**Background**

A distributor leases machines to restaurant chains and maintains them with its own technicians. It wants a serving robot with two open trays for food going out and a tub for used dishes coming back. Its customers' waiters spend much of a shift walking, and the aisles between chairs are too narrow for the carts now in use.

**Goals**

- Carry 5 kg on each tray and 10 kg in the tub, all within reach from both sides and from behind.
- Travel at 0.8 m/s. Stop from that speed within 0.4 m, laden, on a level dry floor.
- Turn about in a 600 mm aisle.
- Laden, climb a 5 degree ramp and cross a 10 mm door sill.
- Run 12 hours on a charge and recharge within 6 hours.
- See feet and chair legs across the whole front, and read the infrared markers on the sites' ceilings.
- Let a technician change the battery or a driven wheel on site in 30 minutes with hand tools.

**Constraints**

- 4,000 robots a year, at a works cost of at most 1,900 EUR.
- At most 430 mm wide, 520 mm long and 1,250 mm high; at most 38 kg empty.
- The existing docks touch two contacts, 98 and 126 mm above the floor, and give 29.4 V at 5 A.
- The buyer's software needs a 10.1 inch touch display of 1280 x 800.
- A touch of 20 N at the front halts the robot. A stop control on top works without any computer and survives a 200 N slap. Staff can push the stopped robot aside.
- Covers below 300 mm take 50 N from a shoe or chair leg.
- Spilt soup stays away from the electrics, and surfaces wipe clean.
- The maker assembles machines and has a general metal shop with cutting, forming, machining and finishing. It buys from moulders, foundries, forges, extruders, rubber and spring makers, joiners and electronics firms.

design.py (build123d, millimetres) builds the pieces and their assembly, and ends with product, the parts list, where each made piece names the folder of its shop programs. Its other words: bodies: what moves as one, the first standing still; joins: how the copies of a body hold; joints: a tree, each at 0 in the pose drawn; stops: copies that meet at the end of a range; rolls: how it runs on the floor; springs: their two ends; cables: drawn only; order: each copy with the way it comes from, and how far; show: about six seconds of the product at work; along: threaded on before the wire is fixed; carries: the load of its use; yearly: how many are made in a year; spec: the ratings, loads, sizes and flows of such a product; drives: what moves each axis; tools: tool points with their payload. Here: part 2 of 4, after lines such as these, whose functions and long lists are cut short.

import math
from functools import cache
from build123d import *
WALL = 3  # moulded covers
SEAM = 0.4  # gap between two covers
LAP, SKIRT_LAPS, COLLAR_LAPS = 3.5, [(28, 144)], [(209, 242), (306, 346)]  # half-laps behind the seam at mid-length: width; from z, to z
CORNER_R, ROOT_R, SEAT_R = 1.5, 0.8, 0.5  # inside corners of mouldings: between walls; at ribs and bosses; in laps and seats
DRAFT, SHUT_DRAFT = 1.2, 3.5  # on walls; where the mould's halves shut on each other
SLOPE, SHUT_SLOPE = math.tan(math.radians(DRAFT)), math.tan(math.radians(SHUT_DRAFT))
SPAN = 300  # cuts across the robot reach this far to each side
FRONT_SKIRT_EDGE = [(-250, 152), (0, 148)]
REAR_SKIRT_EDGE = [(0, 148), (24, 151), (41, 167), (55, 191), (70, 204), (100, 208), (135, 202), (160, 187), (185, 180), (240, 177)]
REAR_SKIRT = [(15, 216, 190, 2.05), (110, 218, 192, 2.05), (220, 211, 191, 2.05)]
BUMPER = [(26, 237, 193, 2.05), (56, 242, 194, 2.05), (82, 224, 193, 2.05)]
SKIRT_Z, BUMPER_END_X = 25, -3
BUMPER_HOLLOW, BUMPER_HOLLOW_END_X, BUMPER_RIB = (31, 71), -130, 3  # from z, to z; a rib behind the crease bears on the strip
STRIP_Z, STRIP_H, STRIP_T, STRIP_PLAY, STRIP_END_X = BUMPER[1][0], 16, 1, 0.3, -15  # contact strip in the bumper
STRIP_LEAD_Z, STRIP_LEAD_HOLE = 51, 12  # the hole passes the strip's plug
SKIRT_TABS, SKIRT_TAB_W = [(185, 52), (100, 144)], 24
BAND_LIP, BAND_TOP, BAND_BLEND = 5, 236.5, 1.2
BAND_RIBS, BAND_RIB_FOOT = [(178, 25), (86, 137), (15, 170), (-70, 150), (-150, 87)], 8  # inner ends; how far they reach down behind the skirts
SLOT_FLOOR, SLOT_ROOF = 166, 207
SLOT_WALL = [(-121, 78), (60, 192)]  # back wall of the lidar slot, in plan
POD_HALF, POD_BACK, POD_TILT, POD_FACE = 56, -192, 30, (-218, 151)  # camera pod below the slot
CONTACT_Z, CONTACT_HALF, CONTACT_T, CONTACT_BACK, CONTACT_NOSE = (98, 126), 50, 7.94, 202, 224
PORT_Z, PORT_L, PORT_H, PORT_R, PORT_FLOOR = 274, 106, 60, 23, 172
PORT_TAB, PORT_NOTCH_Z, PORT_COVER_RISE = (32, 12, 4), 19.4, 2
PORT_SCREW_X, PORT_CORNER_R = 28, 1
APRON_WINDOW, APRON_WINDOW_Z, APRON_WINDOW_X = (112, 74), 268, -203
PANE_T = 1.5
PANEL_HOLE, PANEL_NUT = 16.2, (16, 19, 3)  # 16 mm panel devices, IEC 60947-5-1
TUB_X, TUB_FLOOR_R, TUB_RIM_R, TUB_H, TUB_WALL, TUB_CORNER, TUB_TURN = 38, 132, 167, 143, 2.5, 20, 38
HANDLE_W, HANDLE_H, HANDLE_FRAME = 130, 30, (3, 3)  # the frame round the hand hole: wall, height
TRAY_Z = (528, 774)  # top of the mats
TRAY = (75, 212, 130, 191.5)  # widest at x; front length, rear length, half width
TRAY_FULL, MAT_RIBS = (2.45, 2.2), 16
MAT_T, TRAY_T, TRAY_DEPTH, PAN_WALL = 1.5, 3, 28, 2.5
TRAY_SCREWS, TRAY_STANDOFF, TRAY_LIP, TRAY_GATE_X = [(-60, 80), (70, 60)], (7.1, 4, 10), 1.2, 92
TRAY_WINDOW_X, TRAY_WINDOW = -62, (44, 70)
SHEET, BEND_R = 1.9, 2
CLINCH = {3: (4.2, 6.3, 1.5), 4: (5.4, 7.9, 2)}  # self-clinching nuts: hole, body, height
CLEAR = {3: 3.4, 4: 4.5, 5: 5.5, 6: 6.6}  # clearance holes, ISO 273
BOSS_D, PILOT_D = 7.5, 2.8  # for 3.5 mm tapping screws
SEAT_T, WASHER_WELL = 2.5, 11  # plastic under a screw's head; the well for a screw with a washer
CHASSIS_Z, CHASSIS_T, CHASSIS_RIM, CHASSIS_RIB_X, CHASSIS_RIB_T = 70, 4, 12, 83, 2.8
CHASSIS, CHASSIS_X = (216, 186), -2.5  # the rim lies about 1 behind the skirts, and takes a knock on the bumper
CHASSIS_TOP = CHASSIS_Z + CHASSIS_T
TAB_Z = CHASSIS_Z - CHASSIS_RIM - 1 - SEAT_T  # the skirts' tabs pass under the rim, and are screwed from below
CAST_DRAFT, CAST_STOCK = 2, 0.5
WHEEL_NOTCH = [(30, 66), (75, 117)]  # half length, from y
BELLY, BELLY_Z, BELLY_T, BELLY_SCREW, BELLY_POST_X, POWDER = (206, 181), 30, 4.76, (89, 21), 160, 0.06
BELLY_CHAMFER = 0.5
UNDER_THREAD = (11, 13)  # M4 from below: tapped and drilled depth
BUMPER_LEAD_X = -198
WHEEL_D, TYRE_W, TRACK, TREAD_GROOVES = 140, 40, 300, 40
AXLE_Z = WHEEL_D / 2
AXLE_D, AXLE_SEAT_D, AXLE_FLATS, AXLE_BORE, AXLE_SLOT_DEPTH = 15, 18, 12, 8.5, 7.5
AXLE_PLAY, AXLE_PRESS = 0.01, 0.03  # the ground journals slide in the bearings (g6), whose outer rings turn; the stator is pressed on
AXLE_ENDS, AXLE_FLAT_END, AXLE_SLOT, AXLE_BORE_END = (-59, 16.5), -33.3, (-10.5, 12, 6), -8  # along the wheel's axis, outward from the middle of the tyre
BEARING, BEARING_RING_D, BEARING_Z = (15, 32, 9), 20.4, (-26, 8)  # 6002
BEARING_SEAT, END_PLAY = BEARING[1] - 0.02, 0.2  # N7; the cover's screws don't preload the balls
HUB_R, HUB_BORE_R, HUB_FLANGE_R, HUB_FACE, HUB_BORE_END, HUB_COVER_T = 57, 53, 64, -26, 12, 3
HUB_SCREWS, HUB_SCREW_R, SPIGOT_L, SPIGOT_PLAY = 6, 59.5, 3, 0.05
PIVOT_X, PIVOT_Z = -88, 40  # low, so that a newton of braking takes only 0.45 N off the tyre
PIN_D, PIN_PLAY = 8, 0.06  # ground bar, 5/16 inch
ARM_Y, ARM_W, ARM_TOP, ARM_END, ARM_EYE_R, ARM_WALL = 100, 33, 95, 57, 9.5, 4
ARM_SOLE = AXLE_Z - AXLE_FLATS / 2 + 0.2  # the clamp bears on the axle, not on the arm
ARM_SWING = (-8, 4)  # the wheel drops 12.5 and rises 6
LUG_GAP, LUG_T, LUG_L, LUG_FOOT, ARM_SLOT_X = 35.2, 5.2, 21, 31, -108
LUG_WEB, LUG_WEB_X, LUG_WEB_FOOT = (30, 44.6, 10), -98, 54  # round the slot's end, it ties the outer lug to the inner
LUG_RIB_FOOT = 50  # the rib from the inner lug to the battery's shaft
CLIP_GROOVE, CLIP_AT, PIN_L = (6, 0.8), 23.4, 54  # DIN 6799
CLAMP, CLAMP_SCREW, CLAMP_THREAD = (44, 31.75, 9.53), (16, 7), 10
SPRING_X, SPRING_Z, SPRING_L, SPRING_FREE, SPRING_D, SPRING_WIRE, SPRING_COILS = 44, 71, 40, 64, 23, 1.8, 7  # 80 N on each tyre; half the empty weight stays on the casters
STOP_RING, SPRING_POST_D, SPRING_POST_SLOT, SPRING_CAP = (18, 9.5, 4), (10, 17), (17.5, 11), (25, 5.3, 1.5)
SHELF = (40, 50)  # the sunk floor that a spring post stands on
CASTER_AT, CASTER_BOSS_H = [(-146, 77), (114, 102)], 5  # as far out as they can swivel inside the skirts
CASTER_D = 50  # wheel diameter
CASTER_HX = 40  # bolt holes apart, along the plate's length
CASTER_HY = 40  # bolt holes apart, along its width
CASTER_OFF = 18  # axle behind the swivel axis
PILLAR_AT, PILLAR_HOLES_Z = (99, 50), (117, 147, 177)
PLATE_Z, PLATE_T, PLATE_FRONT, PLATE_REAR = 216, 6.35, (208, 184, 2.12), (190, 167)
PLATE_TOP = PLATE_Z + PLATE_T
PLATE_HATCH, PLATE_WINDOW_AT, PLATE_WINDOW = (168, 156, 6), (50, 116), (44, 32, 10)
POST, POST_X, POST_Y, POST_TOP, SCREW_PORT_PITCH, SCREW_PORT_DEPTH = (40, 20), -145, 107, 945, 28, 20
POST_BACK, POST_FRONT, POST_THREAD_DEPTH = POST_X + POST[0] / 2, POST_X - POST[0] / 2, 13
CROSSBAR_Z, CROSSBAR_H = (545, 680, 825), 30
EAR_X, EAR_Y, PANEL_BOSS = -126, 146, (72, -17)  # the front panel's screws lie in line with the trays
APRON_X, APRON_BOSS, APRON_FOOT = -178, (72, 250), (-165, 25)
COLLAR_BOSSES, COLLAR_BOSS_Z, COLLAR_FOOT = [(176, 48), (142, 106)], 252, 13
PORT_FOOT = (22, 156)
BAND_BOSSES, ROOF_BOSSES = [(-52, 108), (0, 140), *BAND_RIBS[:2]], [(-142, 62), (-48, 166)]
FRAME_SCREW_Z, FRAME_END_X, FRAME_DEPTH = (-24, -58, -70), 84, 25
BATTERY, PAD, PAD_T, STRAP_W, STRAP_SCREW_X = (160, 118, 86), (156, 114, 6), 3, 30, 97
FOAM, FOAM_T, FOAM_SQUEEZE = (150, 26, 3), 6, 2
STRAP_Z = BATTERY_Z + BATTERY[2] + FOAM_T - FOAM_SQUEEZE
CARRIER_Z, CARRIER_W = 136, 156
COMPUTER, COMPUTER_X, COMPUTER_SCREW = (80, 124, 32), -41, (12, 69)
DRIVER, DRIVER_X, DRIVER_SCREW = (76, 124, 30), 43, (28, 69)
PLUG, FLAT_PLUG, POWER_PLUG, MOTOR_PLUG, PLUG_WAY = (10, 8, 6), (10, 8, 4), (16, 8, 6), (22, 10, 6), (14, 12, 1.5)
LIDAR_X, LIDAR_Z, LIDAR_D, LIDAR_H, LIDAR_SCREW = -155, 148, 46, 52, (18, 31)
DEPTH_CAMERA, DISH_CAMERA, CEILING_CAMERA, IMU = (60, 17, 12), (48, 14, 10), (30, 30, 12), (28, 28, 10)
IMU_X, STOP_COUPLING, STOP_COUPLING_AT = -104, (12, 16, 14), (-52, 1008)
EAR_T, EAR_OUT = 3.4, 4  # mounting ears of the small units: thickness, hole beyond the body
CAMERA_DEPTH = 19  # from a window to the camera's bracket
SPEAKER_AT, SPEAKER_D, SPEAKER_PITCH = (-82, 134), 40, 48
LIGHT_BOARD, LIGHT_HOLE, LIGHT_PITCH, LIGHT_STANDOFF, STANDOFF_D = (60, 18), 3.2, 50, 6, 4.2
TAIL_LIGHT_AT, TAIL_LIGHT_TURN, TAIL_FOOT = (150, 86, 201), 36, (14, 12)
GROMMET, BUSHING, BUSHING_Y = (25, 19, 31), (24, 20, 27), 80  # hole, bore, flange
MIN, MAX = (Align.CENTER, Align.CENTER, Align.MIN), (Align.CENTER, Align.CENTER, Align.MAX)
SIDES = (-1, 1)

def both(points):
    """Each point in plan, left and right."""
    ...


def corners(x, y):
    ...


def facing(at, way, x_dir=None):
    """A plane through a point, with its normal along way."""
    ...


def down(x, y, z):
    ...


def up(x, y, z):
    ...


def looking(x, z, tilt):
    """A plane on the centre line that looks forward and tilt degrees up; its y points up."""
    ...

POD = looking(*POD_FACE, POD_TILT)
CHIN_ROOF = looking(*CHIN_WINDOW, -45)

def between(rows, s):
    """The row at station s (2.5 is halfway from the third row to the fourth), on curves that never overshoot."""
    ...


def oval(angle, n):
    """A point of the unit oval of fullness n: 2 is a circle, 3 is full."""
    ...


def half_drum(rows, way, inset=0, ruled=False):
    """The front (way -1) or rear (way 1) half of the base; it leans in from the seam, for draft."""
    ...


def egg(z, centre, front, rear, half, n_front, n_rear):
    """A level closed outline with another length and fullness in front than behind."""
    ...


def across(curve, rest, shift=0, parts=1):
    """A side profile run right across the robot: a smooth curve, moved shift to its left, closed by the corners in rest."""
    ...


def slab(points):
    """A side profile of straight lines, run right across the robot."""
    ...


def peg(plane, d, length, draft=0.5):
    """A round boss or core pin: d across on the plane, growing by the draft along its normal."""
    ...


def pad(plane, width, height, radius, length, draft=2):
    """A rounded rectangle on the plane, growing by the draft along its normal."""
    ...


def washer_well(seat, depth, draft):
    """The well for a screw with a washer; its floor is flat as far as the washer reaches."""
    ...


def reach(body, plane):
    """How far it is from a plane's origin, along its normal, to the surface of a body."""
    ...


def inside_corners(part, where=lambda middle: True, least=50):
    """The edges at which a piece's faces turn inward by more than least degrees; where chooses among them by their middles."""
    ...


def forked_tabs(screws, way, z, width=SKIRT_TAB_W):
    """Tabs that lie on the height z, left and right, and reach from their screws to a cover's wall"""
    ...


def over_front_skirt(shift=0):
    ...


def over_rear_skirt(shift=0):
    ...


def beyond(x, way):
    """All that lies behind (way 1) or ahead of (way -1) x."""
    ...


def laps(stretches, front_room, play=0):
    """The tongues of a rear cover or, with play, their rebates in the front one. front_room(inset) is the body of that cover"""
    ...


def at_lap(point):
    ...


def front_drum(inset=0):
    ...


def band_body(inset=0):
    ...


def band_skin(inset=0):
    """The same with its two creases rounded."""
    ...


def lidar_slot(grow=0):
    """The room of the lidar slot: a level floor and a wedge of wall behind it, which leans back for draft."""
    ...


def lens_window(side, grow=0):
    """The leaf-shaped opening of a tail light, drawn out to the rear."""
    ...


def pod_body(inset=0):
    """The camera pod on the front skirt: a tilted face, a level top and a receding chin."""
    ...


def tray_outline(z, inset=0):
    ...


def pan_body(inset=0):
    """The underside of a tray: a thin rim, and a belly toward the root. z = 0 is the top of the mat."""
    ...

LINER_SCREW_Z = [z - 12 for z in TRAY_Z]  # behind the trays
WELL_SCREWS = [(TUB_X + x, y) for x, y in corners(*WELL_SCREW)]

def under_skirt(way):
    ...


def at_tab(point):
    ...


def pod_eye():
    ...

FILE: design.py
def front_skirt_moulding():
    with BuildPart() as skirt:
        add(front_drum())
        for cut in (beyond(-SEAM / 2, 1), over_front_skirt(), under_skirt(-1), laps(SKIRT_LAPS, front_drum, SEAM)):
            add(cut, mode=Mode.SUBTRACT)
        add(pod_body())
        with BuildPart(mode=Mode.SUBTRACT):
            add(front_drum(WALL))
            add([over_front_skirt(-0.2), forked_tabs(SKIRT_TABS, -1, TAB_Z)], mode=Mode.SUBTRACT)
        add(pod_body(WALL), mode=Mode.SUBTRACT)
        in_pod = pod_body(WALL - 0.1).solid().is_inside
        fillet(inside_corners(skirt.part, lambda p: at_tab(p) or in_pod(p)), CORNER_R)
        fillet(inside_corners(skirt.part, at_lap), SEAT_R)
        add(pod_eye(), mode=Mode.SUBTRACT)
    return skirt.part


def make_front_skirt():
    with BuildPart() as skirt:
        add(front_skirt_moulding())
        add(peg(facing((-212, 0, STRIP_LEAD_Z), (-1, 0, 0)), STRIP_LEAD_HOLE, 15, 0), mode=Mode.SUBTRACT)
    return skirt.part


def contact_slots():
    return [pad(facing((CONTACT_BACK, 0, z), (1, 0, 0)), 2 * CONTACT_HALF + 0.6, CONTACT_T + 0.4, 0.5, 40, 1) for z in CONTACT_Z]


def skirt_relief():
    """Behind its crests the rear skirt's top edge runs nearly level through the wall, so that it slides out from under the waist band"""
    edge = Edge.make_spline([Vector(x, 0, z) for x, z in REAR_SKIRT_EDGE])
    edge = [edge @ (i / 2000) for i in range(2001)]
    _, length, half, n = between(REAR_SKIRT, 1.75)
    points = []
    for angle in range(27, 154, 7):
        side, rise = oval(angle, n)
        height = min(edge, key=lambda p: abs(p.X + 2.5 - (length + 4) * rise)).Z + (0.5 if abs(angle - 90) > 60 else -0.3)
        points.append(Vector(0, (half - WALL * rise) * side, height + length * rise * SHUT_SLOPE))
    way = [points[-1], *(Vector(0, p.Y, SPAN) for p in (points[-1], points[0])), points[0]]
    return Solid.extrude(Face(Wire([Edge.make_spline(points), *(Edge.make_line(a, b) for a, b in zip(way, way[1:]))])), (SPAN, 0, -SPAN * SHUT_SLOPE))


def make_rear_skirt():
    tip = REAR_SKIRT_EDGE[0][1] - 1  # its front tips pass under the band's lowest point
    with BuildPart() as skirt:
        add(half_drum(REAR_SKIRT, 1))
        for cut in (beyond(SEAM / 2, -1), over_rear_skirt(), under_skirt(1), slab([(-1, tip - 0.1), (9, tip + 0.1), (9, SPAN), (-1, SPAN)])):
            add(cut, mode=Mode.SUBTRACT)
        add(laps(SKIRT_LAPS, front_drum))
        with BuildPart(mode=Mode.SUBTRACT):
            add(half_drum(REAR_SKIRT, 1, WALL))
            add(forked_tabs(SKIRT_TABS, 1, TAB_Z), mode=Mode.SUBTRACT)
        fillet(inside_corners(skirt.part, at_tab), CORNER_R)
        fillet(inside_corners(skirt.part, at_lap), SEAT_R)
        add([*contact_slots(), skirt_relief()], mode=Mode.SUBTRACT)
    return skirt.part


def belt(low, high, end):
    """All that lies between two heights, and ahead of x = end."""
    return slab([(-SPAN, low), (end, low), (end, high), (-SPAN, high)])


def strip_room(grow=0):
    with BuildPart() as room:
        add(front_drum(-STRIP_T - grow))
        add(belt(STRIP_Z - STRIP_H / 2 - 2 * grow, STRIP_Z + STRIP_H / 2 + 2 * grow, STRIP_END_X + 2 * grow), mode=Mode.INTERSECT)
    return room.part


def make_bumper():
    """A soft shell, taped on by its lips. About 10 N on the crease closes the strip; then the rib folds, and the nose gives another 12."""
    with BuildPart() as bumper:
        add(half_drum(BUMPER, -1, ruled=True))
        with BuildPart(mode=Mode.SUBTRACT):
            add(half_drum(BUMPER, -1, WALL, ruled=True))
            add(belt(*BUMPER_HOLLOW, BUMPER_HOLLOW_END_X), mode=Mode.INTERSECT)
            add(belt(STRIP_Z - BUMPER_RIB / 2, STRIP_Z + BUMPER_RIB / 2, 0), mode=Mode.SUBTRACT)
        for cut in (beyond(BUMPER_END_X, 1), front_drum(-0.1), strip_room(STRIP_PLAY)):
            add(cut, mode=Mode.SUBTRACT)
    return bumper.part


def band_top(inset=0):
    """What lies over the band: its front part ends under the deck plate, its rear part under the collar."""
    return slab([(-SPAN, PLATE_Z - inset), (28, PLATE_Z - inset), (62, BAND_TOP), (SPAN, BAND_TOP), (SPAN, SPAN), (-SPAN, SPAN)])


def under_band():
    return across(REAR_SKIRT_EDGE, [(SPAN, 170), (SPAN, 100), (-SPAN, 100), (FRONT_SKIRT_EDGE[0][0], FRONT_SKIRT_EDGE[0][1] + SEAM)], SEAM)


def band_hatch():
    """The opening in the band's top, for pillars and cables"""
    with BuildPart() as hatch:
        for z, more in ((PLATE_Z - 4, 0), (PLATE_Z + 4, 0.6)):
            with BuildSketch(Plane.XY.offset(z)):
                Polygon((-113 - more, -73 - more), (-80, -73 - more), (16 + more, -133 - 1.6 * more), (16 + more, 133 + 1.6 * more), (-80, 73 + more), (-113 - more, 73 + more), align=None)
        loft(ruled=True)
    return hatch.part


def pod_notch():
    return pad(facing((POD_BACK - 39.6, 0, 150), (0, 0, 1)), 80, 2 * POD_HALF + 0.6, 0.5, 30, 3)


def lidar_hole():
    return peg(facing((LIDAR_X, 0, SLOT_FLOOR - 5), (0, 0, 1)), LIDAR_D + 3, 8, SHUT_DRAFT)


def plate_room():
    """The room for the deck plate, over the band's ribs"""
    with BuildPart() as room:
        for z in (PLATE_Z, BAND_TOP + 1):
            with BuildSketch(Plane.XY.offset(z)):
                Ellipse(*(r + 0.6 + (z - PLATE_Z) * SHUT_SLOPE for r in PLATE_REAR))
        loft(ruled=True)
    return room.part


def band_rib(x, y, lead_in=True):
    """A radial rib from a point in plan to the band's wall; its foot backs the top edge of a skirt"""
    inner, way = math.hypot(x, y), Vector(x, y).normalized()
    skirt, over = (half_drum(REAR_SKIRT, 1, WALL), over_rear_skirt()) if x > 0 else (front_drum(WALL), over_front_skirt())
    wall = lambda z: reach(skirt, Plane((0, 0, z), z_dir=way))
    hem = reach(over, Plane(way * wall(SLOT_FLOOR)))
    r, foot = wall(hem), hem - BAND_RIB_FOOT
    with BuildPart() as rib:
        with BuildSketch(Plane((0, 0, 0), way, way.cross(Vector(0, 0, 1)))):
            outer = [(r - 0.8, foot), (r - 0.2, hem + 0.3), (r + 0.8, hem + 1.5)] if lead_in else [(r + 1.5, foot)]
            Polygon((r - 6, foot), *outer, (r + 1.5, BAND_TOP), (inner, BAND_TOP), (inner + 1, PLATE_Z - 10), align=None)
        extrude(amount=WALL, both=True)
        add(pad(Plane((0, 0, foot), way), 2 * SPAN, 1.5, 0.5, 100, 0.55), mode=Mode.INTERSECT)
    return rib.part


def make_waist_band():
    seats = [facing((x, y, PLATE_Z - 12), (0, 0, 1)) for x, y in both(BAND_BOSSES)]
    with BuildPart() as band:
        add(band_skin())
        add(lidar_slot(), mode=Mode.SUBTRACT)
        add(band_top(), mode=Mode.SUBTRACT)
        with BuildPart(mode=Mode.SUBTRACT):  # the room inside, less the top flange, the bosses and the ribs
            add(band_skin(WALL))
            add(lidar_slot(WALL), mode=Mode.SUBTRACT)
            add(slab([(-SPAN, PLATE_Z - WALL), (12, PLATE_Z - WALL), (14, SPAN), (-SPAN, SPAN)]), mode=Mode.SUBTRACT)
            add([*(peg(seat, BOSS_D, 12) for seat in seats), *(band_rib(x, y, False) for x, y in both(BAND_RIBS))], mode=Mode.SUBTRACT)
        fillet(inside_corners(band.part, lambda p: abs(p.Z - PLATE_Z + WALL) < 0.01), CORNER_R)
        fillet(inside_corners(band.part, least=70), ROOT_R)
        with BuildPart(mode=Mode.SUBTRACT):  # what lies under the hem, less the ribs' feet
            add(under_band())
            add([band_rib(x, y) for x, y in both(BAND_RIBS)], mode=Mode.SUBTRACT)
        add([band_hatch(), plate_room(), pod_notch(), lidar_hole()], mode=Mode.SUBTRACT)
        add([peg(seat.offset(-1), PILOT_D + 0.1, 14, -0.5) for seat in seats], mode=Mode.SUBTRACT)
        add([lens_window(s) for s in SIDES], mode=Mode.SUBTRACT)
    return band.part


def tail_lens(side):
    with BuildPart() as lens:
        add(lens_window(side, -0.1))
        add(band_body(-0.5), mode=Mode.INTERSECT)
        add(band_body(2.5), mode=Mode.SUBTRACT)
    return lens.part


def make_left_tail_lens():
    return tail_lens(-1)


def make_right_tail_lens():
    return tail_lens(1)


def port_skin(rise):
    """The side of the robot at a port, raised by rise, in the port's coordinates."""
    radius, out = 330, 189.3 - PORT_FLOOR + rise
    return Solid.make_cylinder(radius + rise, 120, Plane((0, -60, out + 60 * SLOPE - radius - rise), (0, -SLOPE, -1), (0, 1, -SLOPE)))


def port_tab():
    """The cover's finger tab, which lies in a notch of the bezel's lower rim."""
    with BuildPart() as tab:
        add(pad(up(0, PORT_TAB[1] / 2 + 1 - PORT_H / 2, 17), *PORT_TAB, 5.5, -4))
        fillet(tab.edges().group_by(Axis.Z)[-1], 1.5)
        add(port_skin(PORT_COVER_RISE), mode=Mode.SUBTRACT)
    return tab.part


def make_port_bezel():
    with BuildPart() as bezel:
        add(pad(Plane.XY, PORT_L, PORT_H, PORT_R, 25, -1))
        add(port_skin(0.4), mode=Mode.SUBTRACT)
        add(pad(Plane.XY, PORT_L - 8.5, PORT_H - 8.5, PORT_R - 4.2, 25, 1))
        add(port_skin(3), mode=Mode.INTERSECT)
        add(pad(Plane.XY.offset(SEAT_T), PORT_L - 12.5, PORT_H - 12.5, PORT_R - 6.2, 25, 1), mode=Mode.SUBTRACT)
        fillet(max(bezel.faces(), key=lambda face: face.area * face.normal_at().Z * face.center().Z).outer_wire().edges(), 1.5)  # the rim is a rounded bead
        fillet(inside_corners(bezel.part), PORT_CORNER_R)
        fillet(bezel.edges().group_by(Axis.Z)[0], PORT_CORNER_R + 2)
        add(pad(facing((0, -PORT_H / 2, PORT_NOTCH_Z), (0, SLOPE, 1)), PORT_TAB[0] + 1, 2 * PORT_TAB[1], 1, 4, 3), mode=Mode.SUBTRACT)  # notch for the cover's tab
        Hole(PANEL_HOLE / 2)
        with GridLocations(2 * PORT_SCREW_X, 0, 2, 1):
            Hole(CLEAR[4] / 2)
    return bezel.part


def make_port_cover():
    plug = (PORT_L - 12.7, PORT_H - 12.7, PORT_R - 6.3)
    with BuildPart() as cover:
        add(pad(Plane.XY.offset(SEAT_T), *plug, 25, 1))
        fillet(cover.edges().group_by(Axis.Z)[0], PORT_CORNER_R)
        add(port_skin(PORT_COVER_RISE), mode=Mode.INTERSECT)
        add(pad(Plane.XY.offset(SEAT_T + 2), *plug, 3, 9))  # a lip that grips the bezel by 0.3
        with BuildPart(mode=Mode.SUBTRACT):  # hollow behind
            add(pad(Plane.XY, PORT_L - 16, PORT_H - 16, PORT_R - 8, 24, -1))
            add(port_skin(PORT_COVER_RISE - 2), mode=Mode.INTERSECT)
        add(port_tab())
    return cover.part


def tub_body():
    lean = (TUB_RIM_R - TUB_FLOOR_R) / TUB_H
    with BuildPart() as body:
        with BuildSketch(Plane.XZ) as outline:
            Polygon((0, 0), (TUB_FLOOR_R, 0), (TUB_RIM_R - 6 * lean, TUB_H - 6), (TUB_RIM_R + 0.5, TUB_H - 4), (TUB_RIM_R + 2, TUB_H + HANDLE_H), (0, TUB_H + HANDLE_H), align=None)
            fillet([v for v in outline.vertices() if v.Y < 0.1 and v.X > 1], TUB_CORNER)
        revolve(axis=Axis.Z)
    return body.part


def hand_hole(way, grow=0, draft=1):
    return pad(facing((way * (TUB_RIM_R - 16), 0, TUB_H + 11), (way, 0, 0)), HANDLE_W - 36 + 2 * grow, 18 + 2 * grow, 8 + grow, 44, draft)


def make_tub():
    lean = (TUB_RIM_R - TUB_FLOOR_R) / TUB_H
    top = TUB_H + HANDLE_H
    with BuildPart() as tub:
        add(tub_body())
        with BuildPart():  # a raised frame round each hand hole
            add([hand_hole(s, HANDLE_FRAME[0] + 0.6, -1) for s in SIDES])
            Cylinder(TUB_RIM_R + 1 + HANDLE_FRAME[1], top, align=MIN, mode=Mode.INTERSECT)
        with BuildSketch(Plane.XZ) as room:
            Polygon((0, TUB_WALL), (TUB_FLOOR_R - TUB_WALL * (1 - lean), TUB_WALL), (TUB_RIM_R - TUB_WALL, TUB_H - 1), (TUB_RIM_R - 1, top), (0, top), align=None)
            fillet([v for v in room.vertices() if v.Y < 10 and v.X > 1], TUB_CORNER - TUB_WALL)
        revolve(axis=Axis.Z, mode=Mode.SUBTRACT)
        with BuildSketch(Plane.YZ) as rim:  # the rim rises at the two handles
            half = HANDLE_W / 2
            Polygon((-200, TUB_H), (-half - 14, TUB_H), (-half + 6, top - 1), (half - 6, top - 1), (half + 14, TUB_H), (200, TUB_H), (200, top + 5), (-200, top + 5), align=None)
            fillet([v for v in rim.vertices() if abs(v.X) < 150], 18)
        extrude(amount=200, both=True, mode=Mode.SUBTRACT)
        add([hand_hole(s) for s in SIDES], mode=Mode.SUBTRACT)
    return tub.part


def mat_notch(grow):
    with BuildSketch() as notch:
        with Locations((TRAY[0] - TRAY[1] - 10, 0)):
            RectangleRounded(56 + 2 * grow, 150 + 2 * grow, 20 + grow)
    return notch.sketch


def make_tray_top():
    with BuildPart() as top:
        add(Solid.make_loft([tray_outline(-MAT_T - TRAY_T), tray_outline(-0.5, 0.3), tray_outline(1, 1.5)], ruled=True))
        add(Solid.make_loft([tray_outline(-MAT_T, 4), tray_outline(2, 3)], ruled=True), mode=Mode.SUBTRACT)  # bed of the mat
        with BuildPart():  # a lip finds the pan's rim, to which the top is bonded all round
            under = -MAT_T - TRAY_T
            add(Solid.make_loft([tray_outline(under - TRAY_LIP, 4.3), tray_outline(under, 3.5)], ruled=True))
            add([Solid.make_loft([tray_outline(under - TRAY_LIP, 5.8), tray_outline(under, 6)], ruled=True), pan_notch()], mode=Mode.SUBTRACT)
        add(peg(up(TRAY_GATE_X, 0, under - TRAY_LIP), 6, TRAY_LIP, 5))  # the sprue is cut off here
    return top.part


def pan_notch():
    """Where the frame enters the tray"""
    return pad(facing((-206, 0, -FRAME_DEPTH - 0.3), (0, 0, 1)), 200, 2 * POST_Y - POST[1] + 1, 0.3, 30, 1)


def pan_window():
    """The opening for camera and light"""
    return pad(facing((TRAY_WINDOW_X, 0, -TRAY_DEPTH), (0, 0, 1)), *TRAY_WINDOW, 5, PAN_WALL + 1)


TRAY_SEAT_Z = -MAT_T - TRAY_T - TRAY_STANDOFF[2]


def pan_wells():
    """The closed tray slides over its frame, and is screwed to it from below"""
    return [washer_well(down(x, y, TRAY_SEAT_Z - SEAT_T), 15, 1) for x, y in both(TRAY_SCREWS)]


def pan_room():
    """The room inside, less the walls of the screw wells"""
    seats = [down(x, y, TRAY_SEAT_Z) for x, y in both(TRAY_SCREWS)]
    with BuildPart() as room:
        add(pan_body(PAN_WALL))
        fillet(room.edges().group_by(Axis.Z)[0], PAN_WALL / 2)
        add([peg(seat, WASHER_WELL + 4, 15, 1) for seat in seats], mode=Mode.SUBTRACT)
        fillet([e for face in room.faces().filter_by(GeomType.CONE) for e in face.edges() if max((e @ 0).Z, (e @ 1).Z) < TRAY_SEAT_Z - SEAT_T], PAN_WALL / 2)
        add([peg(seat, CLEAR[4], SEAT_T, -0.5) for seat in seats])
    return room.part


def make_tray_pan():
    with BuildPart() as pan:
        add(pan_body())
        add(pan_room(), mode=Mode.SUBTRACT)
        add([pan_notch(), pan_window(), *pan_wells()], mode=Mode.SUBTRACT)
    return pan.part


def make_tray_mat():
    x, front, _, half = TRAY
    with BuildPart() as mat:
        extrude(Face(tray_outline(-MAT_T, 4.3)), amount=MAT_T + 0.4, dir=(0, 0, 1))
        with BuildPart(mode=Mode.SUBTRACT):  # the field inside the rim is sunk between low wavy ribs
            with BuildSketch():
                add(Face(tray_outline(0, 8)))
                add(mat_notch(4), mode=Mode.SUBTRACT)
            extrude(amount=1, dir=(0, 0, 1))
            ribs = []
            for k in range(-MAT_RIBS, MAT_RIBS + 1):
                wave = [(x - front - 30 + 14 * math.sin(k / 2) + i * 50, k * half / MAT_RIBS + (-8, -8, 8, 8)[i % 4]) for i in range(9)]
                ribs.append(Solid.make_loft([Wire.make_polygon([(u, v - 2.5, -0.1), (u, v + 2.5, -0.1), (u, v, 0.3)]) for u, v in wave], ruled=True))
            add(ribs, mode=Mode.SUBTRACT)
        extrude(mat_notch(0.3), amount=3, both=True, mode=Mode.SUBTRACT)
    return mat.part


def make_slot_roof():
    length, half, n = PLATE_FRONT
    with BuildPart() as roof:
        extrude(Face(egg(SLOT_ROOF, 0, length + 1, length, half + 1, n, n)), amount=SEAT_T, dir=(0, 0, 1))
        with BuildSketch(Plane.XY.offset(SLOT_ROOF)):
            (x0, y0), (x1, y1) = SLOT_WALL
            y = y0 + (y1 - y0) * (-3 - x0) / (x1 - x0)
            Polygon((-SPAN, -SPAN), (-3, -SPAN), (-3, -y), (x0, -y0), (x0, y0), (-3, y), (-3, SPAN), (-SPAN, SPAN), align=None)
            with Locations(*both([SPEAKER_AT])):  # speaker grilles
                Circle(2.5, mode=Mode.SUBTRACT)
                with PolarLocations(9, 6):
                    Circle(2.5, mode=Mode.SUBTRACT)
        extrude(amount=SEAT_T, mode=Mode.INTERSECT)
        seats = [facing((x, y, PLATE_Z), (0, 0, -1)) for x, y in both(ROOF_BOSSES)]
        add([peg(seat, BOSS_D, PLATE_Z - SLOT_ROOF - 1) for seat in seats])
        add([peg(seat, PILOT_D, PLATE_Z - SLOT_ROOF - 1.5, -0.5) for seat in seats], mode=Mode.SUBTRACT)
    return roof.part


def pane(width, height, radius):
    with BuildPart() as part:
        with BuildSketch():
            RectangleRounded(width, height, radius)
        extrude(amount=PANE_T)
    return part.part


def make_front_window():
    return pane(*APRON_WINDOW, 12)


def make_camera_window():
    return pane(76, 28, 4)


def make_ceiling_window():
    return pane(50, 36, 10)


def make_tray_window():
    return pane(TRAY_WINDOW[0] + 8, TRAY_WINDOW[1] + 8, 6)


# ================================================================ chassis and running gear
def swung(z, angle):
    """The height of a level face of the swing arm at the stop rings' rear edge, with the arm swung by an angle."""
    turn = math.radians(angle)
    return round(PIVOT_Z + (z - PIVOT_Z) / math.cos(turn) + (SPRING_X + STOP_RING[0] / 2 - PIVOT_X) * math.tan(turn), 1)


SHELF_Z = swung(ARM_SOLE, ARM_SWING[0]) - STOP_RING[2]
SPRING_POST_STEP = swung(SPRING_Z, ARM_SWING[1]) + STOP_RING[2] - SHELF_Z
SPRING_POST_L = SPRING_Z + SPRING_L - SHELF_Z
CASTER_HOLES = [(x + u, y + v) for x, y in both(CASTER_AT) for u, v in corners(CASTER_HX / 2, CASTER_HY / 2)]
PILLAR_HOLES = [(x, y + s * SCREW_PORT_PITCH / 2) for x, y in corners(*PILLAR_AT) for s in SIDES]
POST_HOLES = both([(POST_X + s * SCREW_PORT_PITCH / 2, POST_Y) for s in SIDES])
SKIRT_HOLES = [spot for tab in SKIRT_TABS for spot in corners(*tab)]
STRAP_HOLES = [(s * STRAP_SCREW_X, 0) for s in SIDES]
BLOCK, BLOCK_SCREW_Y = (30, 44, 60, 4), 13  # insulating angle of the dock contacts: foot, width, height, wall
BLOCK_HOLES = both([(CONTACT_BACK - 19, BLOCK_SCREW_Y)])
BELLY_HOLES = corners(*BELLY_SCREW) + [(s * BELLY_POST_X, 0) for s in SIDES]
BELLY_WAY_D, BELLY_WAYS = WASHER_WELL + 1, both([SKIRT_TABS[0], (-SKIRT_TABS[1][0], SKIRT_TABS[1][1])])  # to the skirts' screws
CHASSIS_M4 = STRAP_HOLES + BLOCK_HOLES
SPRING_HOLES = both([(SPRING_X, ARM_Y)])


UNDER_HOLES = [up(x, y, BELLY_Z) for x, y in BELLY_HOLES] + [up(x, y, TAB_Z + SEAT_T) for x, y in SKIRT_HOLES]


def chassis_pockets():
    """The battery's shaft and the swing arms' slots, open at both ends; the hollows of the belly plate's posts and of the springs' shelves."""
    height, floor = CHASSIS_TOP - BELLY_Z + 2, BELLY_Z + 7
    return [pad(up(0, 0, BELLY_Z - 1), BATTERY[0] + 1, BATTERY[1] + 1, 4, height, CAST_DRAFT), *(peg(up(s * BELLY_POST_X, 0, floor), 9, height, 3) for s in SIDES),
            *(peg(up(x, y, floor), 5.5, height, CAST_DRAFT) for x, y in corners(*BELLY_SCREW)),
            *(pad(up(ARM_SLOT_X / 2, s * ARM_Y, BELLY_Z), -ARM_SLOT_X, LUG_GAP - 5 * CAST_STOCK, 6, height, 3) for s in SIDES),
            *(pad(shelf(s), *SHELF, 3, height, 3) for s in SIDES)]


def shelf(side):
    return up(SPRING_X, side * (ARM_Y + (SHELF[1] - LUG_GAP) / 2), SHELF_Z)


def chassis_pins():
    """The holes for the screws of casters, spring posts and pillars, and the way for the bumper's plug, are cored from below."""
    return [*(peg(down(x, y, CHASSIS_TOP + CASTER_BOSS_H), 3.8, 10, 3) for x, y in CASTER_HOLES), *(peg(down(x, y, SHELF_Z), 3, 10, 3) for x, y in SPRING_HOLES),
            *(peg(down(x, y, CHASSIS_TOP), CLEAR[6], CHASSIS_T, 3) for x, y in PILLAR_HOLES), peg(down(BUMPER_LEAD_X, 0, CHASSIS_TOP), BUSHING[0] - 0.1, CHASSIS_T, 1.3)]


@cache
def chassis_casting():
    low = CHASSIS_Z - CHASSIS_RIM
    with BuildPart() as casting:
        for z, less in ((CHASSIS_TOP, 0), (low, 0.5)):
            with BuildSketch(up(CHASSIS_X, 0, z)):
                Ellipse(CHASSIS[0] - less, CHASSIS[1] - less)
        loft(ruled=True)
        with BuildPart(mode=Mode.SUBTRACT):  # hollow below, between a rim and ribs
            for z, less in ((CHASSIS_Z, 4.3), (low - 1, 3.6)):
                with BuildSketch(up(CHASSIS_X, 0, z)):
                    Ellipse(CHASSIS[0] - less, CHASSIS[1] - less)
            loft(ruled=True)
            ribs = [pad(up(0, s * 22, low), 2 * SPAN, CHASSIS_RIB_T, 1, CHASSIS_RIM + 1, 3) for s in SIDES]
            ribs += [pad(up(x, y, low), CHASSIS_RIB_T, 130, 1, CHASSIS_RIM + 1, 3) for x, y in corners(CHASSIS_RIB_X, 125)]
            add(ribs, mode=Mode.SUBTRACT)
        add(pad(up(0, 0, BELLY_Z), BATTERY[0] + 9, BATTERY[1] + 9, 7.5, CHASSIS_Z - BELLY_Z + 1, CAST_DRAFT))
        add([peg(up(x, y, BELLY_Z), 12.5, CHASSIS_Z - BELLY_Z + 1, CAST_DRAFT) for x, y in corners(*BELLY_SCREW)])
        add([peg(up(s * BELLY_POST_X, 0, BELLY_Z), 15, CHASSIS_Z - BELLY_Z + 1, 3) for s in SIDES])
        add([pad(up(PIVOT_X, s * ARM_Y, LUG_FOOT), LUG_L, LUG_GAP + 2 * LUG_T, 1.2, CHASSIS_Z - LUG_FOOT + 1, 1.3) for s in SIDES])  # a slot parts each into two lugs
        add([pad(up(LUG_WEB_X, s * ARM_Y, LUG_WEB_FOOT), *LUG_WEB, CHASSIS_Z - LUG_WEB_FOOT + 1, CAST_DRAFT) for s in SIDES])
        add(pad(up(-CHASSIS_RIB_X, 0, LUG_RIB_FOOT), CHASSIS_RIB_T, 2 * ARM_Y, 1, CHASSIS_Z - LUG_RIB_FOOT + 1, 3))
        add([pad(shelf(s).offset(-CHASSIS_T), SHELF[0] + 7, SHELF[1] + 7, 6.5, CHASSIS_TOP - SHELF_Z + 1, 3) for s in SIDES])
        add(chassis_pockets(), mode=Mode.SUBTRACT)
        for half, start in WHEEL_NOTCH:
            add([pad(down(0, s * (start + 70), CHASSIS_TOP), 2 * half, 140, 3, CHASSIS_TOP - SHELF_Z + 5, CAST_DRAFT) for s in SIDES], mode=Mode.SUBTRACT)
        add([peg(up(x, y, CHASSIS_Z - 3), 10, 4, 5) for x, y in CHASSIS_M4])
        add([peg(up(x, y, LUG_FOOT), 11, SHELF_Z - LUG_FOOT - 1, 3) for x, y in SPRING_HOLES])
        add([peg(down(x, y, CHASSIS_TOP + CASTER_BOSS_H), 11, CASTER_BOSS_H + 1, 3) for x, y in CASTER_HOLES])
        add([peg(up(x, y, TAB_Z + SEAT_T), 8.5, CHASSIS_RIM + 2, 3) for x, y in SKIRT_HOLES])
        add(chassis_pins(), mode=Mode.SUBTRACT)
    return casting.part

def make_chassis():
    with BuildPart() as chassis:
        add(chassis_casting())
        with Locations(*[(PIVOT_X, s * ARM_Y, BELLY_Z) for s in SIDES]):  # the lugs' inner faces are milled
            Box(LUG_L + 4, LUG_GAP, CHASSIS_TOP - BELLY_Z, align=MIN, mode=Mode.SUBTRACT)
        for d, holes in ((6, CASTER_HOLES), (4, CHASSIS_M4)):
            add([peg(down(x, y, CHASSIS_TOP + 6), d, 14, 0) for x, y in holes], mode=Mode.SUBTRACT)
        add([peg(up(x, y, LUG_FOOT), 5, SHELF_Z - LUG_FOOT, 0) for x, y in SPRING_HOLES], mode=Mode.SUBTRACT)
        for d, depth in zip((4, 3.3), UNDER_THREAD):
            add([peg(seat, d, depth, 0) for seat in UNDER_HOLES], mode=Mode.SUBTRACT)
        add([peg(facing((PIVOT_X, s * ARM_Y - PIN_L / 2, PIVOT_Z), (0, 1, 0)), PIN_D, PIN_L, 0) for s in SIDES], mode=Mode.SUBTRACT)
    return chassis.part


def belly_blank():
    """The battery's floor and guard. Casters, hub motors and skirts are unscrewed through its openings."""
    with BuildPart() as plate:
        with BuildSketch(Plane.XY.offset(BELLY_Z - BELLY_T)) as plan:
            Ellipse(*BELLY)
            with Locations(*both(CASTER_AT)):
                Circle(CASTER_OFF + CASTER_D / 2 + 10, mode=Mode.SUBTRACT)
            for front, rear, start in ((WHEEL_D / 2, CASTER_AT[1][0], WHEEL_NOTCH[1][1]), (CLAMP[0] / 2, CLAMP[0] / 2, PAD[1] / 2 + 1)):
                with Locations(*both([((rear - front) / 2, start + 50)])):
                    Rectangle(front + rear + 4, 100, mode=Mode.SUBTRACT)
            fillet([v for v in plan.vertices() if abs(v.Y) > 1], 3)
            for d, holes in ((CLEAR[4], BELLY_HOLES), (BELLY_WAY_D, BELLY_WAYS)):
                with Locations(*holes):
                    Circle(d / 2, mode=Mode.SUBTRACT)
        extrude(amount=BELLY_T)
    return plate.part


def make_belly_plate():
    with BuildPart() as plate:
        add(belly_blank())
        chamfer([edge for face in plate.faces().filter_by(Plane.XY) for wire in face.wires() if wire.length > math.pi * WASHER_WELL for edge in wire.edges()], BELLY_CHAMFER)
    return plate.part


@cache
def arm_casting():
    """A cranked lever of I section: it rises from the pivot's eye to a bridge over the axle, and ends in a flat tail under the spring."""
    knee, cheek, bridge, flange = CLAMP[0] / 2 + 2, AXLE_D / 2 + ARM_WALL, AXLE_Z + AXLE_FLATS / 2 + ARM_WALL, ARM_TOP - ARM_WALL
    with BuildPart() as arm:
        with BuildSketch(Plane.XZ) as profile:
            with BuildLine():
                eye = CenterArc((PIVOT_X, PIVOT_Z), ARM_EYE_R, 125, 170)
                Polyline(eye @ 1, (-knee, ARM_SOLE), (ARM_END, ARM_SOLE), (ARM_END, SPRING_Z), (knee + 5, SPRING_Z), (15, ARM_TOP), (-18, ARM_TOP), eye @ 0)
            make_face()
            with Locations((0, AXLE_Z - 1.5 * CAST_STOCK)):
                Rectangle(AXLE_D - 3 * CAST_STOCK, AXLE_FLATS, mode=Mode.SUBTRACT)
            fillet([v for v in profile.vertices() if v.X > PIVOT_X + ARM_EYE_R], 1)
        extrude(amount=ARM_W / 2, taper=1.2)
        mirror(about=Plane.XZ)
        with BuildPart(mode=Mode.SUBTRACT):  # a pocket and a core pin in each side
            with BuildSketch(Plane.XZ.offset(-ARM_W / 2)) as pocket:
                Polygon((-77, 40), (-knee, SPRING_Z), (-cheek, SPRING_Z), (-cheek, bridge), (cheek, bridge), (cheek, SPRING_Z), (knee, SPRING_Z), (12.5, flange), (-17, flange),
                        (-82.5, 50), align=None)
                fillet(pocket.vertices(), 1.5)
            extrude(amount=(ARM_W - ARM_WALL) / 2, taper=CAST_DRAFT)
            add(peg(facing((PIVOT_X, 0, PIVOT_Z), (0, 1, 0)), PIN_D, ARM_W / 2, CAST_DRAFT))
            mirror(about=Plane.XZ)
    return arm.part


def make_swing_arm():
    with BuildPart() as arm:
        add(arm_casting())
        with Locations((0, 0, AXLE_Z)):  # the axle's seat is milled to 15 H8, which sets the wheel's toe
            Box(AXLE_D, 2 * ARM_W, AXLE_FLATS, mode=Mode.SUBTRACT)
        with BuildSketch(up(SPRING_X, 0, ARM_SOLE)):  # the spring post passes here
            SlotOverall(*SPRING_POST_SLOT)
        extrude(amount=SPRING_Z - ARM_SOLE, mode=Mode.SUBTRACT)
        add(peg(facing((PIVOT_X, -ARM_W, PIVOT_Z), (0, 1, 0)), PIN_D + 2, 2 * ARM_W, 0), mode=Mode.SUBTRACT)  # seats of the bushes
        add([peg(up(x, y, ARM_SOLE), 4, CLAMP_THREAD, 0) for x, y in corners(*CLAMP_SCREW)], mode=Mode.SUBTRACT)
    return arm.part


def make_axle_clamp():
    with BuildPart() as clamp:
        Box(*CLAMP, align=MAX)
        with Locations(*corners(*CLAMP_SCREW)):
            Hole(CLEAR[4] / 2)
    return clamp.part


def turned(profile):
    """A round piece from its outline: radius, z."""
    with BuildPart() as part:
        with BuildSketch(Plane.XZ):
            Polygon(*profile, align=None)
        revolve(axis=Axis.Z)
    return part.part


def ring(outer, inner, length, z=0):
    return turned([(inner / 2, z), (outer / 2, z), (outer / 2, z + length), (inner / 2, z + length)])


def make_pivot_pin():
    with BuildPart() as pin:
        Cylinder((PIN_D - PIN_PLAY) / 2, PIN_L)
        chamfer(pin.edges().filter_by(GeomType.CIRCLE), 0.5)
        add([ring(PIN_D + 1, *CLIP_GROOVE, z) for z in (CLIP_AT, -CLIP_AT - CLIP_GROOVE[1])], mode=Mode.SUBTRACT)
    return pin.part


def make_spring_post():
    """A stepped sleeve: one long screw clamps the spring's cap and the post to the chassis."""
    with BuildPart() as post:
        Cylinder(SPRING_POST_D[0] / 2, SPRING_POST_L, align=MIN)
        with Locations((0, 0, SPRING_POST_STEP)):
            Cylinder(SPRING_POST_D[1] / 2, SPRING_POST_L - SPRING_POST_STEP, align=MIN)
        chamfer(post.edges().group_by(Axis.Z)[0] + post.edges().group_by(Axis.Z)[-1], 0.3)
        Hole(CLEAR[5] / 2)
    return post.part


def make_spring():
    return ring(SPRING_D, SPRING_D - 2 * SPRING_WIRE, SPRING_L)


def make_stop_ring():
    return ring(*STOP_RING)


def make_axle():
    seat = (BEARING_Z[0] + BEARING[2], BEARING_Z[1])
    with BuildPart() as axle:
        with Locations((0, 0, AXLE_ENDS[0])):
            Cylinder((AXLE_D - AXLE_PLAY) / 2, AXLE_ENDS[1] - AXLE_ENDS[0], align=MIN)
        chamfer(axle.edges().filter_by(GeomType.CIRCLE), 0.5)
        with Locations((0, 0, seat[0])):  # the stator is pressed on here, between the bearings
            Cylinder((AXLE_SEAT_D + AXLE_PRESS) / 2, seat[1] - seat[0], align=MIN)
        chamfer(axle.edges().filter_by(GeomType.CIRCLE).group_by(SortBy.RADIUS)[-1], 0.4)
        with Locations(*[(0, s * (AXLE_FLATS / 2 + 2), AXLE_FLAT_END) for s in SIDES]):
            Box(AXLE_D, 4, 40, align=MAX, mode=Mode.SUBTRACT)
        add(turned([(0, AXLE_ENDS[0]), (AXLE_BORE / 2, AXLE_ENDS[0]), (AXLE_BORE / 2, AXLE_BORE_END), (0, AXLE_BORE_END + 0.3 * AXLE_BORE)]), mode=Mode.SUBTRACT)
        with BuildSketch(facing((0, AXLE_SEAT_D / 2 - AXLE_SLOT_DEPTH, AXLE_SLOT[0]), (0, 1, 0), (0, 0, 1))):  # the lead leaves the bore here
            SlotOverall(*AXLE_SLOT[1:])
        extrude(amount=AXLE_SEAT_D, mode=Mode.SUBTRACT)
    return axle.part


def hub_outline(cast=False):
    edge, seat, floor = TYRE_W / 2, BEARING_SEAT / 2, BEARING_Z[1] + BEARING[2] + END_PLAY
    if cast:
        mouth = [(HUB_FLANGE_R, HUB_FACE - CAST_STOCK), (HUB_BORE_R - 0.3, HUB_FACE - CAST_STOCK)]
        bore = [(seat - 0.3, 7.5), (seat - 0.8, floor - 0.4), (13, floor - 0.4)]
    else:
        mouth = [(HUB_FLANGE_R, HUB_FACE), (HUB_BORE_R + 0.5, HUB_FACE), (HUB_BORE_R, HUB_FACE + 0.5), (HUB_BORE_R, HUB_BORE_END), (HUB_BORE_R - 1.35, HUB_BORE_END)]
        bore = [(seat + 0.5, 7.5), (seat, 8), (seat, floor), (12.95, floor)]
    return [(0, edge + 1.5), (22, edge + 1.5), (24, edge), (HUB_R - 0.7, edge), (HUB_R, -edge), (HUB_FLANGE_R - 0.25, -edge), *mouth,
            (HUB_BORE_R - 1.43, 15), (HUB_BORE_R - 3, 16.5), (22, 16.5), (20.5, 15), (20, 7.5), *bore, (12.8, floor + 1), (0, floor + 1)]


def make_hub():
    with BuildPart() as hub:
        add(turned(hub_outline()))
        with PolarLocations(HUB_SCREW_R, HUB_SCREWS):
            Hole(1.5)
    return hub.part


def hub_cover_outline(cast=False):
    back, seat, top, spigot = HUB_FACE - HUB_COVER_T, BEARING_SEAT / 2, BEARING_Z[0] + BEARING[2], HUB_BORE_R - SPIGOT_PLAY / 2
    if cast:
        flange = [(HUB_FLANGE_R - 0.17, HUB_FACE + CAST_STOCK), (spigot + 0.6, HUB_FACE + CAST_STOCK), (spigot + 0.3, HUB_FACE + SPIGOT_L)]
        bore = [(seat - 0.3, top), (seat - 0.8, HUB_FACE + 0.4), (13.05, HUB_FACE + 0.4)]
    else:
        flange = [(HUB_FLANGE_R - 0.15, HUB_FACE), (spigot, HUB_FACE), (spigot, HUB_FACE + SPIGOT_L - 0.5), (spigot - 0.5, HUB_FACE + SPIGOT_L)]
        bore = [(seat + 0.5, top), (seat, top - 0.5), (seat, HUB_FACE), (13, HUB_FACE)]
    return [(8.3, back), (HUB_FLANGE_R, back), *flange, (49.8, HUB_FACE + SPIGOT_L), (49.3, HUB_FACE), (22, HUB_FACE), (20.5, HUB_FACE + 1.5), (20, top), *bore,
            (12.9, HUB_FACE - 0.7), (8.6, HUB_FACE - 0.7)]


def make_hub_cover():
    with BuildPart() as cover:
        add(turned(hub_cover_outline()))
        with PolarLocations(HUB_SCREW_R, HUB_SCREWS):
            Hole(CLEAR[3] / 2)
    return cover.part


def make_tyre():
    edge = TYRE_W / 2
    with BuildPart() as tyre:
        add(turned([(HUB_R + 0.03, -edge), (WHEEL_D / 2, -edge), (WHEEL_D / 2, edge), (HUB_R - 0.67, edge)]))
        fillet(tyre.edges().filter_by(GeomType.CIRCLE).group_by(SortBy.RADIUS)[-1], 4)
        with PolarLocations(WHEEL_D / 2, TREAD_GROOVES, 180 / TREAD_GROOVES):
            Box(3, 2, TYRE_W + 2, mode=Mode.SUBTRACT)
    return tyre.part


# ================================================================ frame
def post_section():
    """The extrusion of posts and pillars: two screw ports, and a web in the middle that takes threads."""
    with BuildSketch() as section:
        RectangleRounded(*POST, 2.5)
        with BuildSketch(mode=Mode.SUBTRACT) as voids:
            Rectangle(POST[0] - 5, POST[1] - 4)
            Rectangle(7, POST[1], mode=Mode.SUBTRACT)
            with GridLocations(SCREW_PORT_PITCH + 6, 0, 2, 1):
                SlotCenterToCenter(6, 9.6, mode=Mode.SUBTRACT)
            fillet([v for v in voids.vertices() if abs(v.Y) > 7 or abs(v.X) > 17], 1)
        with GridLocations(SCREW_PORT_PITCH, 0, 2, 1):
            Circle(2.5, mode=Mode.SUBTRACT)
    return section.sketch


def column(bottom, top, cross_d, cross_heights):
    with BuildPart() as part:
        extrude(Plane.XY.offset(bottom) * post_section(), amount=top - bottom)
        ends = [end(s * SCREW_PORT_PITCH / 2, 0, z) for s in SIDES for end, z in ((up, bottom), (down, top))]
        add([peg(end, 6, SCREW_PORT_DEPTH, 0) for end in ends], mode=Mode.SUBTRACT)
        add([peg(facing((0, -POST[1], z), (0, 1, 0)), cross_d, 2 * POST[1], 0) for z in cross_heights], mode=Mode.SUBTRACT)
    return part.part


def make_pillar():
    return column(CHASSIS_TOP, PLATE_Z, 4, PILLAR_HOLES_Z)


FRAME_HOLES_Z = [z + dz for z in TRAY_Z for dz in FRAME_SCREW_Z]


def make_post():
    with BuildPart() as post:
        add(column(PLATE_TOP, POST_TOP, 4, CROSSBAR_Z))
        for way, heights in ((-1, FRAME_HOLES_Z), (1, LINER_SCREW_Z)):
            add([peg(facing((way * POST[0] / 2, 0, z), (-way, 0, 0)), 4, POST_THREAD_DEPTH, 0) for z in heights], mode=Mode.SUBTRACT)
    return post.part


def tail_plane(side):
    """The face of a tail light's bracket."""
    turn = math.radians(side * TAIL_LIGHT_TURN)
    x, y, z = TAIL_LIGHT_AT
    return Plane((x, side * y, z), x_dir=(-math.sin(turn), math.cos(turn), 0), z_dir=(math.cos(turn), math.sin(turn), 0))


def ear_pitch(body):
    return body[0] + 2 * EAR_OUT


TAIL_HOLES = [tuple(tail_plane(s).from_local_coords((t * TAIL_FOOT[0], 0, -TAIL_FOOT[1])))[:2] for s in SIDES for t in SIDES]
SPEAKER_HOLES = both([(SPEAKER_AT[0] + s * SPEAKER_PITCH / 2, SPEAKER_AT[1]) for s in SIDES])
IMU_HOLES = both([(IMU_X, ear_pitch(IMU) / 2)])
BRACKET_HOLES = both([APRON_FOOT, *((x - COLLAR_FOOT, y) for x, y in COLLAR_BOSSES)]) + corners(*PORT_FOOT)


def make_deck_plate():
    length, half, n = PLATE_FRONT
    with BuildPart() as plate:
        with BuildSketch(Plane.XY.offset(PLATE_Z)):
            add(Face(egg(0, 0, length, length, half, n, n)))
            with Locations((SPAN - 20, 0)):
                Rectangle(2 * SPAN, 2 * SPAN, mode=Mode.SUBTRACT)
            Ellipse(*PLATE_REAR)
            RectangleRounded(*PLATE_HATCH, mode=Mode.SUBTRACT)
            with Locations(*both([PLATE_WINDOW_AT])):  # cable ways
                RectangleRounded(*PLATE_WINDOW, mode=Mode.SUBTRACT)
            for d, holes in ((CLEAR[6], PILLAR_HOLES + POST_HOLES), (CLEAR[4], TAIL_HOLES + both(BAND_BOSSES + ROOF_BOSSES)),
                             (4, BRACKET_HOLES + WELL_SCREWS), (3, SPEAKER_HOLES + IMU_HOLES), (SPEAKER_D - 8, both([SPEAKER_AT]))):
                with Locations(*holes):
                    Circle(d / 2, mode=Mode.SUBTRACT)
        extrude(amount=PLATE_T)
    return plate.part


def bent(line, width, plane=Plane.XZ, thickness=SHEET, bend_r=BEND_R):
    """A strip of sheet that lies to the left of a line of corners, bent at each."""
    points = [Vector(*p) for p in line]
    lefts = [Vector(0, 0, 1).cross((b - a).normalized()) for a, b in zip(points, points[1:])]
    others = [p + (a + b) * (thickness / (1 + a.dot(b))) for p, a, b in zip(points, lefts[:1] + lefts, lefts + lefts[-1:])]
    with BuildPart() as strip:
        with BuildSketch(plane) as section:
            Polygon(*[(p.X, p.Y) for p in points + others[::-1]], align=None)
            for p, q, a, b in zip(points[1:], others[1:], lefts, lefts[1:]):
                inner, outer = (q, p) if a.cross(b).Z > 0 else (p, q)
                for corner, radius in ((inner, bend_r), (outer, bend_r + thickness)):
                    fillet(section.vertices().sort_by_distance(corner)[0], radius)
        extrude(amount=width / 2, both=True)
    return strip.part


def through(plane, d, spots, thickness=SHEET):
    """Holes through a sheet that lies on either side of a plane."""
    return [peg(Plane(plane.from_local_coords((u, v, -thickness - 0.1)), z_dir=plane.z_dir), d, 2 * thickness + 0.2, 0) for u, v in spots]


def plug_way(seat, thickness=SHEET):
    """The window behind a camera, which passes its plug."""
    return pad(seat.offset(-thickness), *PLUG_WAY, thickness, 0)


def pair(pitch):
    return [(-pitch / 2, 0), (pitch / 2, 0)]


def plan_of(half_outline):
    """An upright prism on an outline that is the same left and right."""
    with BuildPart() as prism:
        with BuildSketch():
            Polygon(*[(x, -y) for x, y in half_outline], *half_outline[::-1], align=None)
        extrude(amount=1200)
    return prism.part


def make_battery_strap():
    x, top, end = BATTERY[0] / 2 + 1, STRAP_Z, STRAP_SCREW_X + 8
    with BuildPart() as strap:
        add(bent([(-end, CHASSIS_TOP), (-x, CHASSIS_TOP), (-x, top), (x, top), (x, CHASSIS_TOP), (end, CHASSIS_TOP)], STRAP_W))
        add(through(Plane.XY.offset(CHASSIS_TOP), CLEAR[4], STRAP_HOLES), mode=Mode.SUBTRACT)
    return strap.part


def soft_sheet(outline, thickness):
    with BuildPart() as mat:
        with BuildSketch():
            RectangleRounded(*outline)
        extrude(amount=thickness)
    return mat.part


def make_battery_foam():
    return soft_sheet(FOAM, FOAM_T)


def make_battery_pad():
    return soft_sheet(PAD, PAD_T)


COMPUTER_HOLES = [(COMPUTER_X + x, y) for x, y in corners(*COMPUTER_SCREW)]
DRIVER_HOLES = [(DRIVER_X + x, y) for x, y in corners(*DRIVER_SCREW)]
PILLAR_IN, PILLAR_OUT = PILLAR_AT[0] - POST[1] / 2, PILLAR_AT[0] + POST[1] / 2


def make_carrier():
    x, z, hole = PILLAR_IN, CARRIER_Z - SHEET, PILLAR_HOLES_Z[1]
    with BuildPart() as carrier:
        add(bent([(-x, hole + 7), (-x, z), (x, z), (x, hole + 7)], CARRIER_W))
        add(through(Plane.XY.offset(z), CLINCH[3][0], COMPUTER_HOLES + DRIVER_HOLES), mode=Mode.SUBTRACT)
        for s in SIDES:
            add(through(facing((s * x, 0, hole), (1, 0, 0)), CLEAR[4], pair(2 * PILLAR_AT[1])), mode=Mode.SUBTRACT)
    return carrier.part


def meets(plane, z):
    """Where a tilted plane on the centre line comes to the height z, seen from the side."""
    return plane.origin.X + plane.y_dir.X * (z - plane.origin.Z) / plane.y_dir.Z, z


POD_SEAT, CHIN_SEAT = POD.offset(-CAMERA_DEPTH - 12), CHIN_ROOF.offset(-CAMERA_DEPTH)
APRON_SEAT = looking(APRON_X, APRON_WINDOW_Z, 0)
GROMMET_SEAT = facing((-PILLAR_OUT - SHEET / 2, 0, PILLAR_HOLES_Z[0] + 9), (1, 0, 0))
LIDAR_HOLES = [(LIDAR_X + x, y) for x, y in corners(*LIDAR_SCREW)]


def make_lidar_bracket():
    x, hole = -PILLAR_OUT, PILLAR_HOLES_Z[0]
    with BuildPart() as bracket:
        add(bent([(x, hole - 8), (x, LIDAR_Z), meets(POD_SEAT, LIDAR_Z), meets(POD_SEAT, POD_SEAT.origin.Z - 9)], 116))
        add(plan_of([(-SPAN, 40), (-170, 40), (-125, 58), (0, 58)]), mode=Mode.INTERSECT)
        add(through(facing((x, 0, hole), (1, 0, 0)), CLEAR[4], pair(2 * PILLAR_AT[1])), mode=Mode.SUBTRACT)
        add(through(Plane.XY.offset(LIDAR_Z), CLINCH[3][0], LIDAR_HOLES) + through(POD_SEAT, CLINCH[3][0], pair(ear_pitch(DEPTH_CAMERA))), mode=Mode.SUBTRACT)
        add([plug_way(POD_SEAT), *through(GROMMET_SEAT, GROMMET[0], [(0, 0)])], mode=Mode.SUBTRACT)  # cable ways
    return bracket.part


def make_apron_bracket():
    with BuildPart() as bracket:
        add(bent([(APRON_X, APRON_WINDOW_Z + 12), (APRON_X, PLATE_TOP), (APRON_FOOT[0] + 9, PLATE_TOP)], 2 * APRON_BOSS[0] + 16))
        add(through(Plane.XY.offset(PLATE_TOP), CLEAR[4], both([APRON_FOOT])), mode=Mode.SUBTRACT)
        add(through(looking(APRON_X, APRON_BOSS[1], 0), CLEAR[4], pair(2 * APRON_BOSS[0])), mode=Mode.SUBTRACT)
        add([*through(APRON_SEAT, CLINCH[3][0], pair(ear_pitch(DEPTH_CAMERA))), plug_way(APRON_SEAT)], mode=Mode.SUBTRACT)
    return bracket.part


def make_collar_bracket():
    with BuildPart() as bracket:
        add(bent([(-COLLAR_FOOT - 8, PLATE_TOP), (0, PLATE_TOP), (0, COLLAR_BOSS_Z + 7)], 18))
        add(through(up(-COLLAR_FOOT, 0, PLATE_TOP), CLEAR[4], [(0, 0)]) + through(looking(0, COLLAR_BOSS_Z, 0), CLEAR[4], [(0, 0)]), mode=Mode.SUBTRACT)
    return bracket.part


def make_port_bracket():
    face = facing((0, PORT_FLOOR, PORT_Z), (0, 1, 0))
    with BuildPart() as bracket:
        add(bent([(PORT_FOOT[1] - 8, PLATE_TOP), (PORT_FLOOR, PLATE_TOP), (PORT_FLOOR, PORT_Z + 15)], 2 * PORT_SCREW_X + 14, Plane.YZ))
        add(through(up(0, PORT_FOOT[1], PLATE_TOP), CLEAR[4], pair(2 * PORT_FOOT[0])), mode=Mode.SUBTRACT)
        add(through(face, CLINCH[4][0], pair(2 * PORT_SCREW_X)) + through(face, PANEL_HOLE, [(0, 0)]), mode=Mode.SUBTRACT)
    return bracket.part


def make_light_bracket():
    rise = PLATE_Z - TAIL_LIGHT_AT[2]
    with BuildPart() as bracket:
        add(bent([(rise, -TAIL_FOOT[1] - 7), (rise, 0), (-LIGHT_BOARD[1] / 2, 0)], LIGHT_BOARD[0] + 4, Plane.YZ))
        add(through(Plane.XY, STANDOFF_D, pair(LIGHT_PITCH)), mode=Mode.SUBTRACT)
        add(through(facing((0, rise, -TAIL_FOOT[1]), (0, 1, 0)), CLINCH[4][0], pair(2 * TAIL_FOOT[0])), mode=Mode.SUBTRACT)
    return bracket.part


def make_crossbar():
    y, tip, ear = POST_Y + POST[1] / 2, EAR_Y + 7, EAR_X + SHEET
    with BuildPart() as bar:
        add(bent([(ear, -tip), (ear, -y), (POST_FRONT, -y), (POST_FRONT, y), (ear, y), (ear, tip)], CROSSBAR_H, Plane.XY))
        add(through(Plane.YZ.offset(ear), CLEAR[4], pair(2 * EAR_Y)), mode=Mode.SUBTRACT)
        for s in SIDES:
            add(through(facing((POST_X, s * y, 0), (0, 1, 0)), CLEAR[4], [(0, 0)]), mode=Mode.SUBTRACT)
    return bar.part
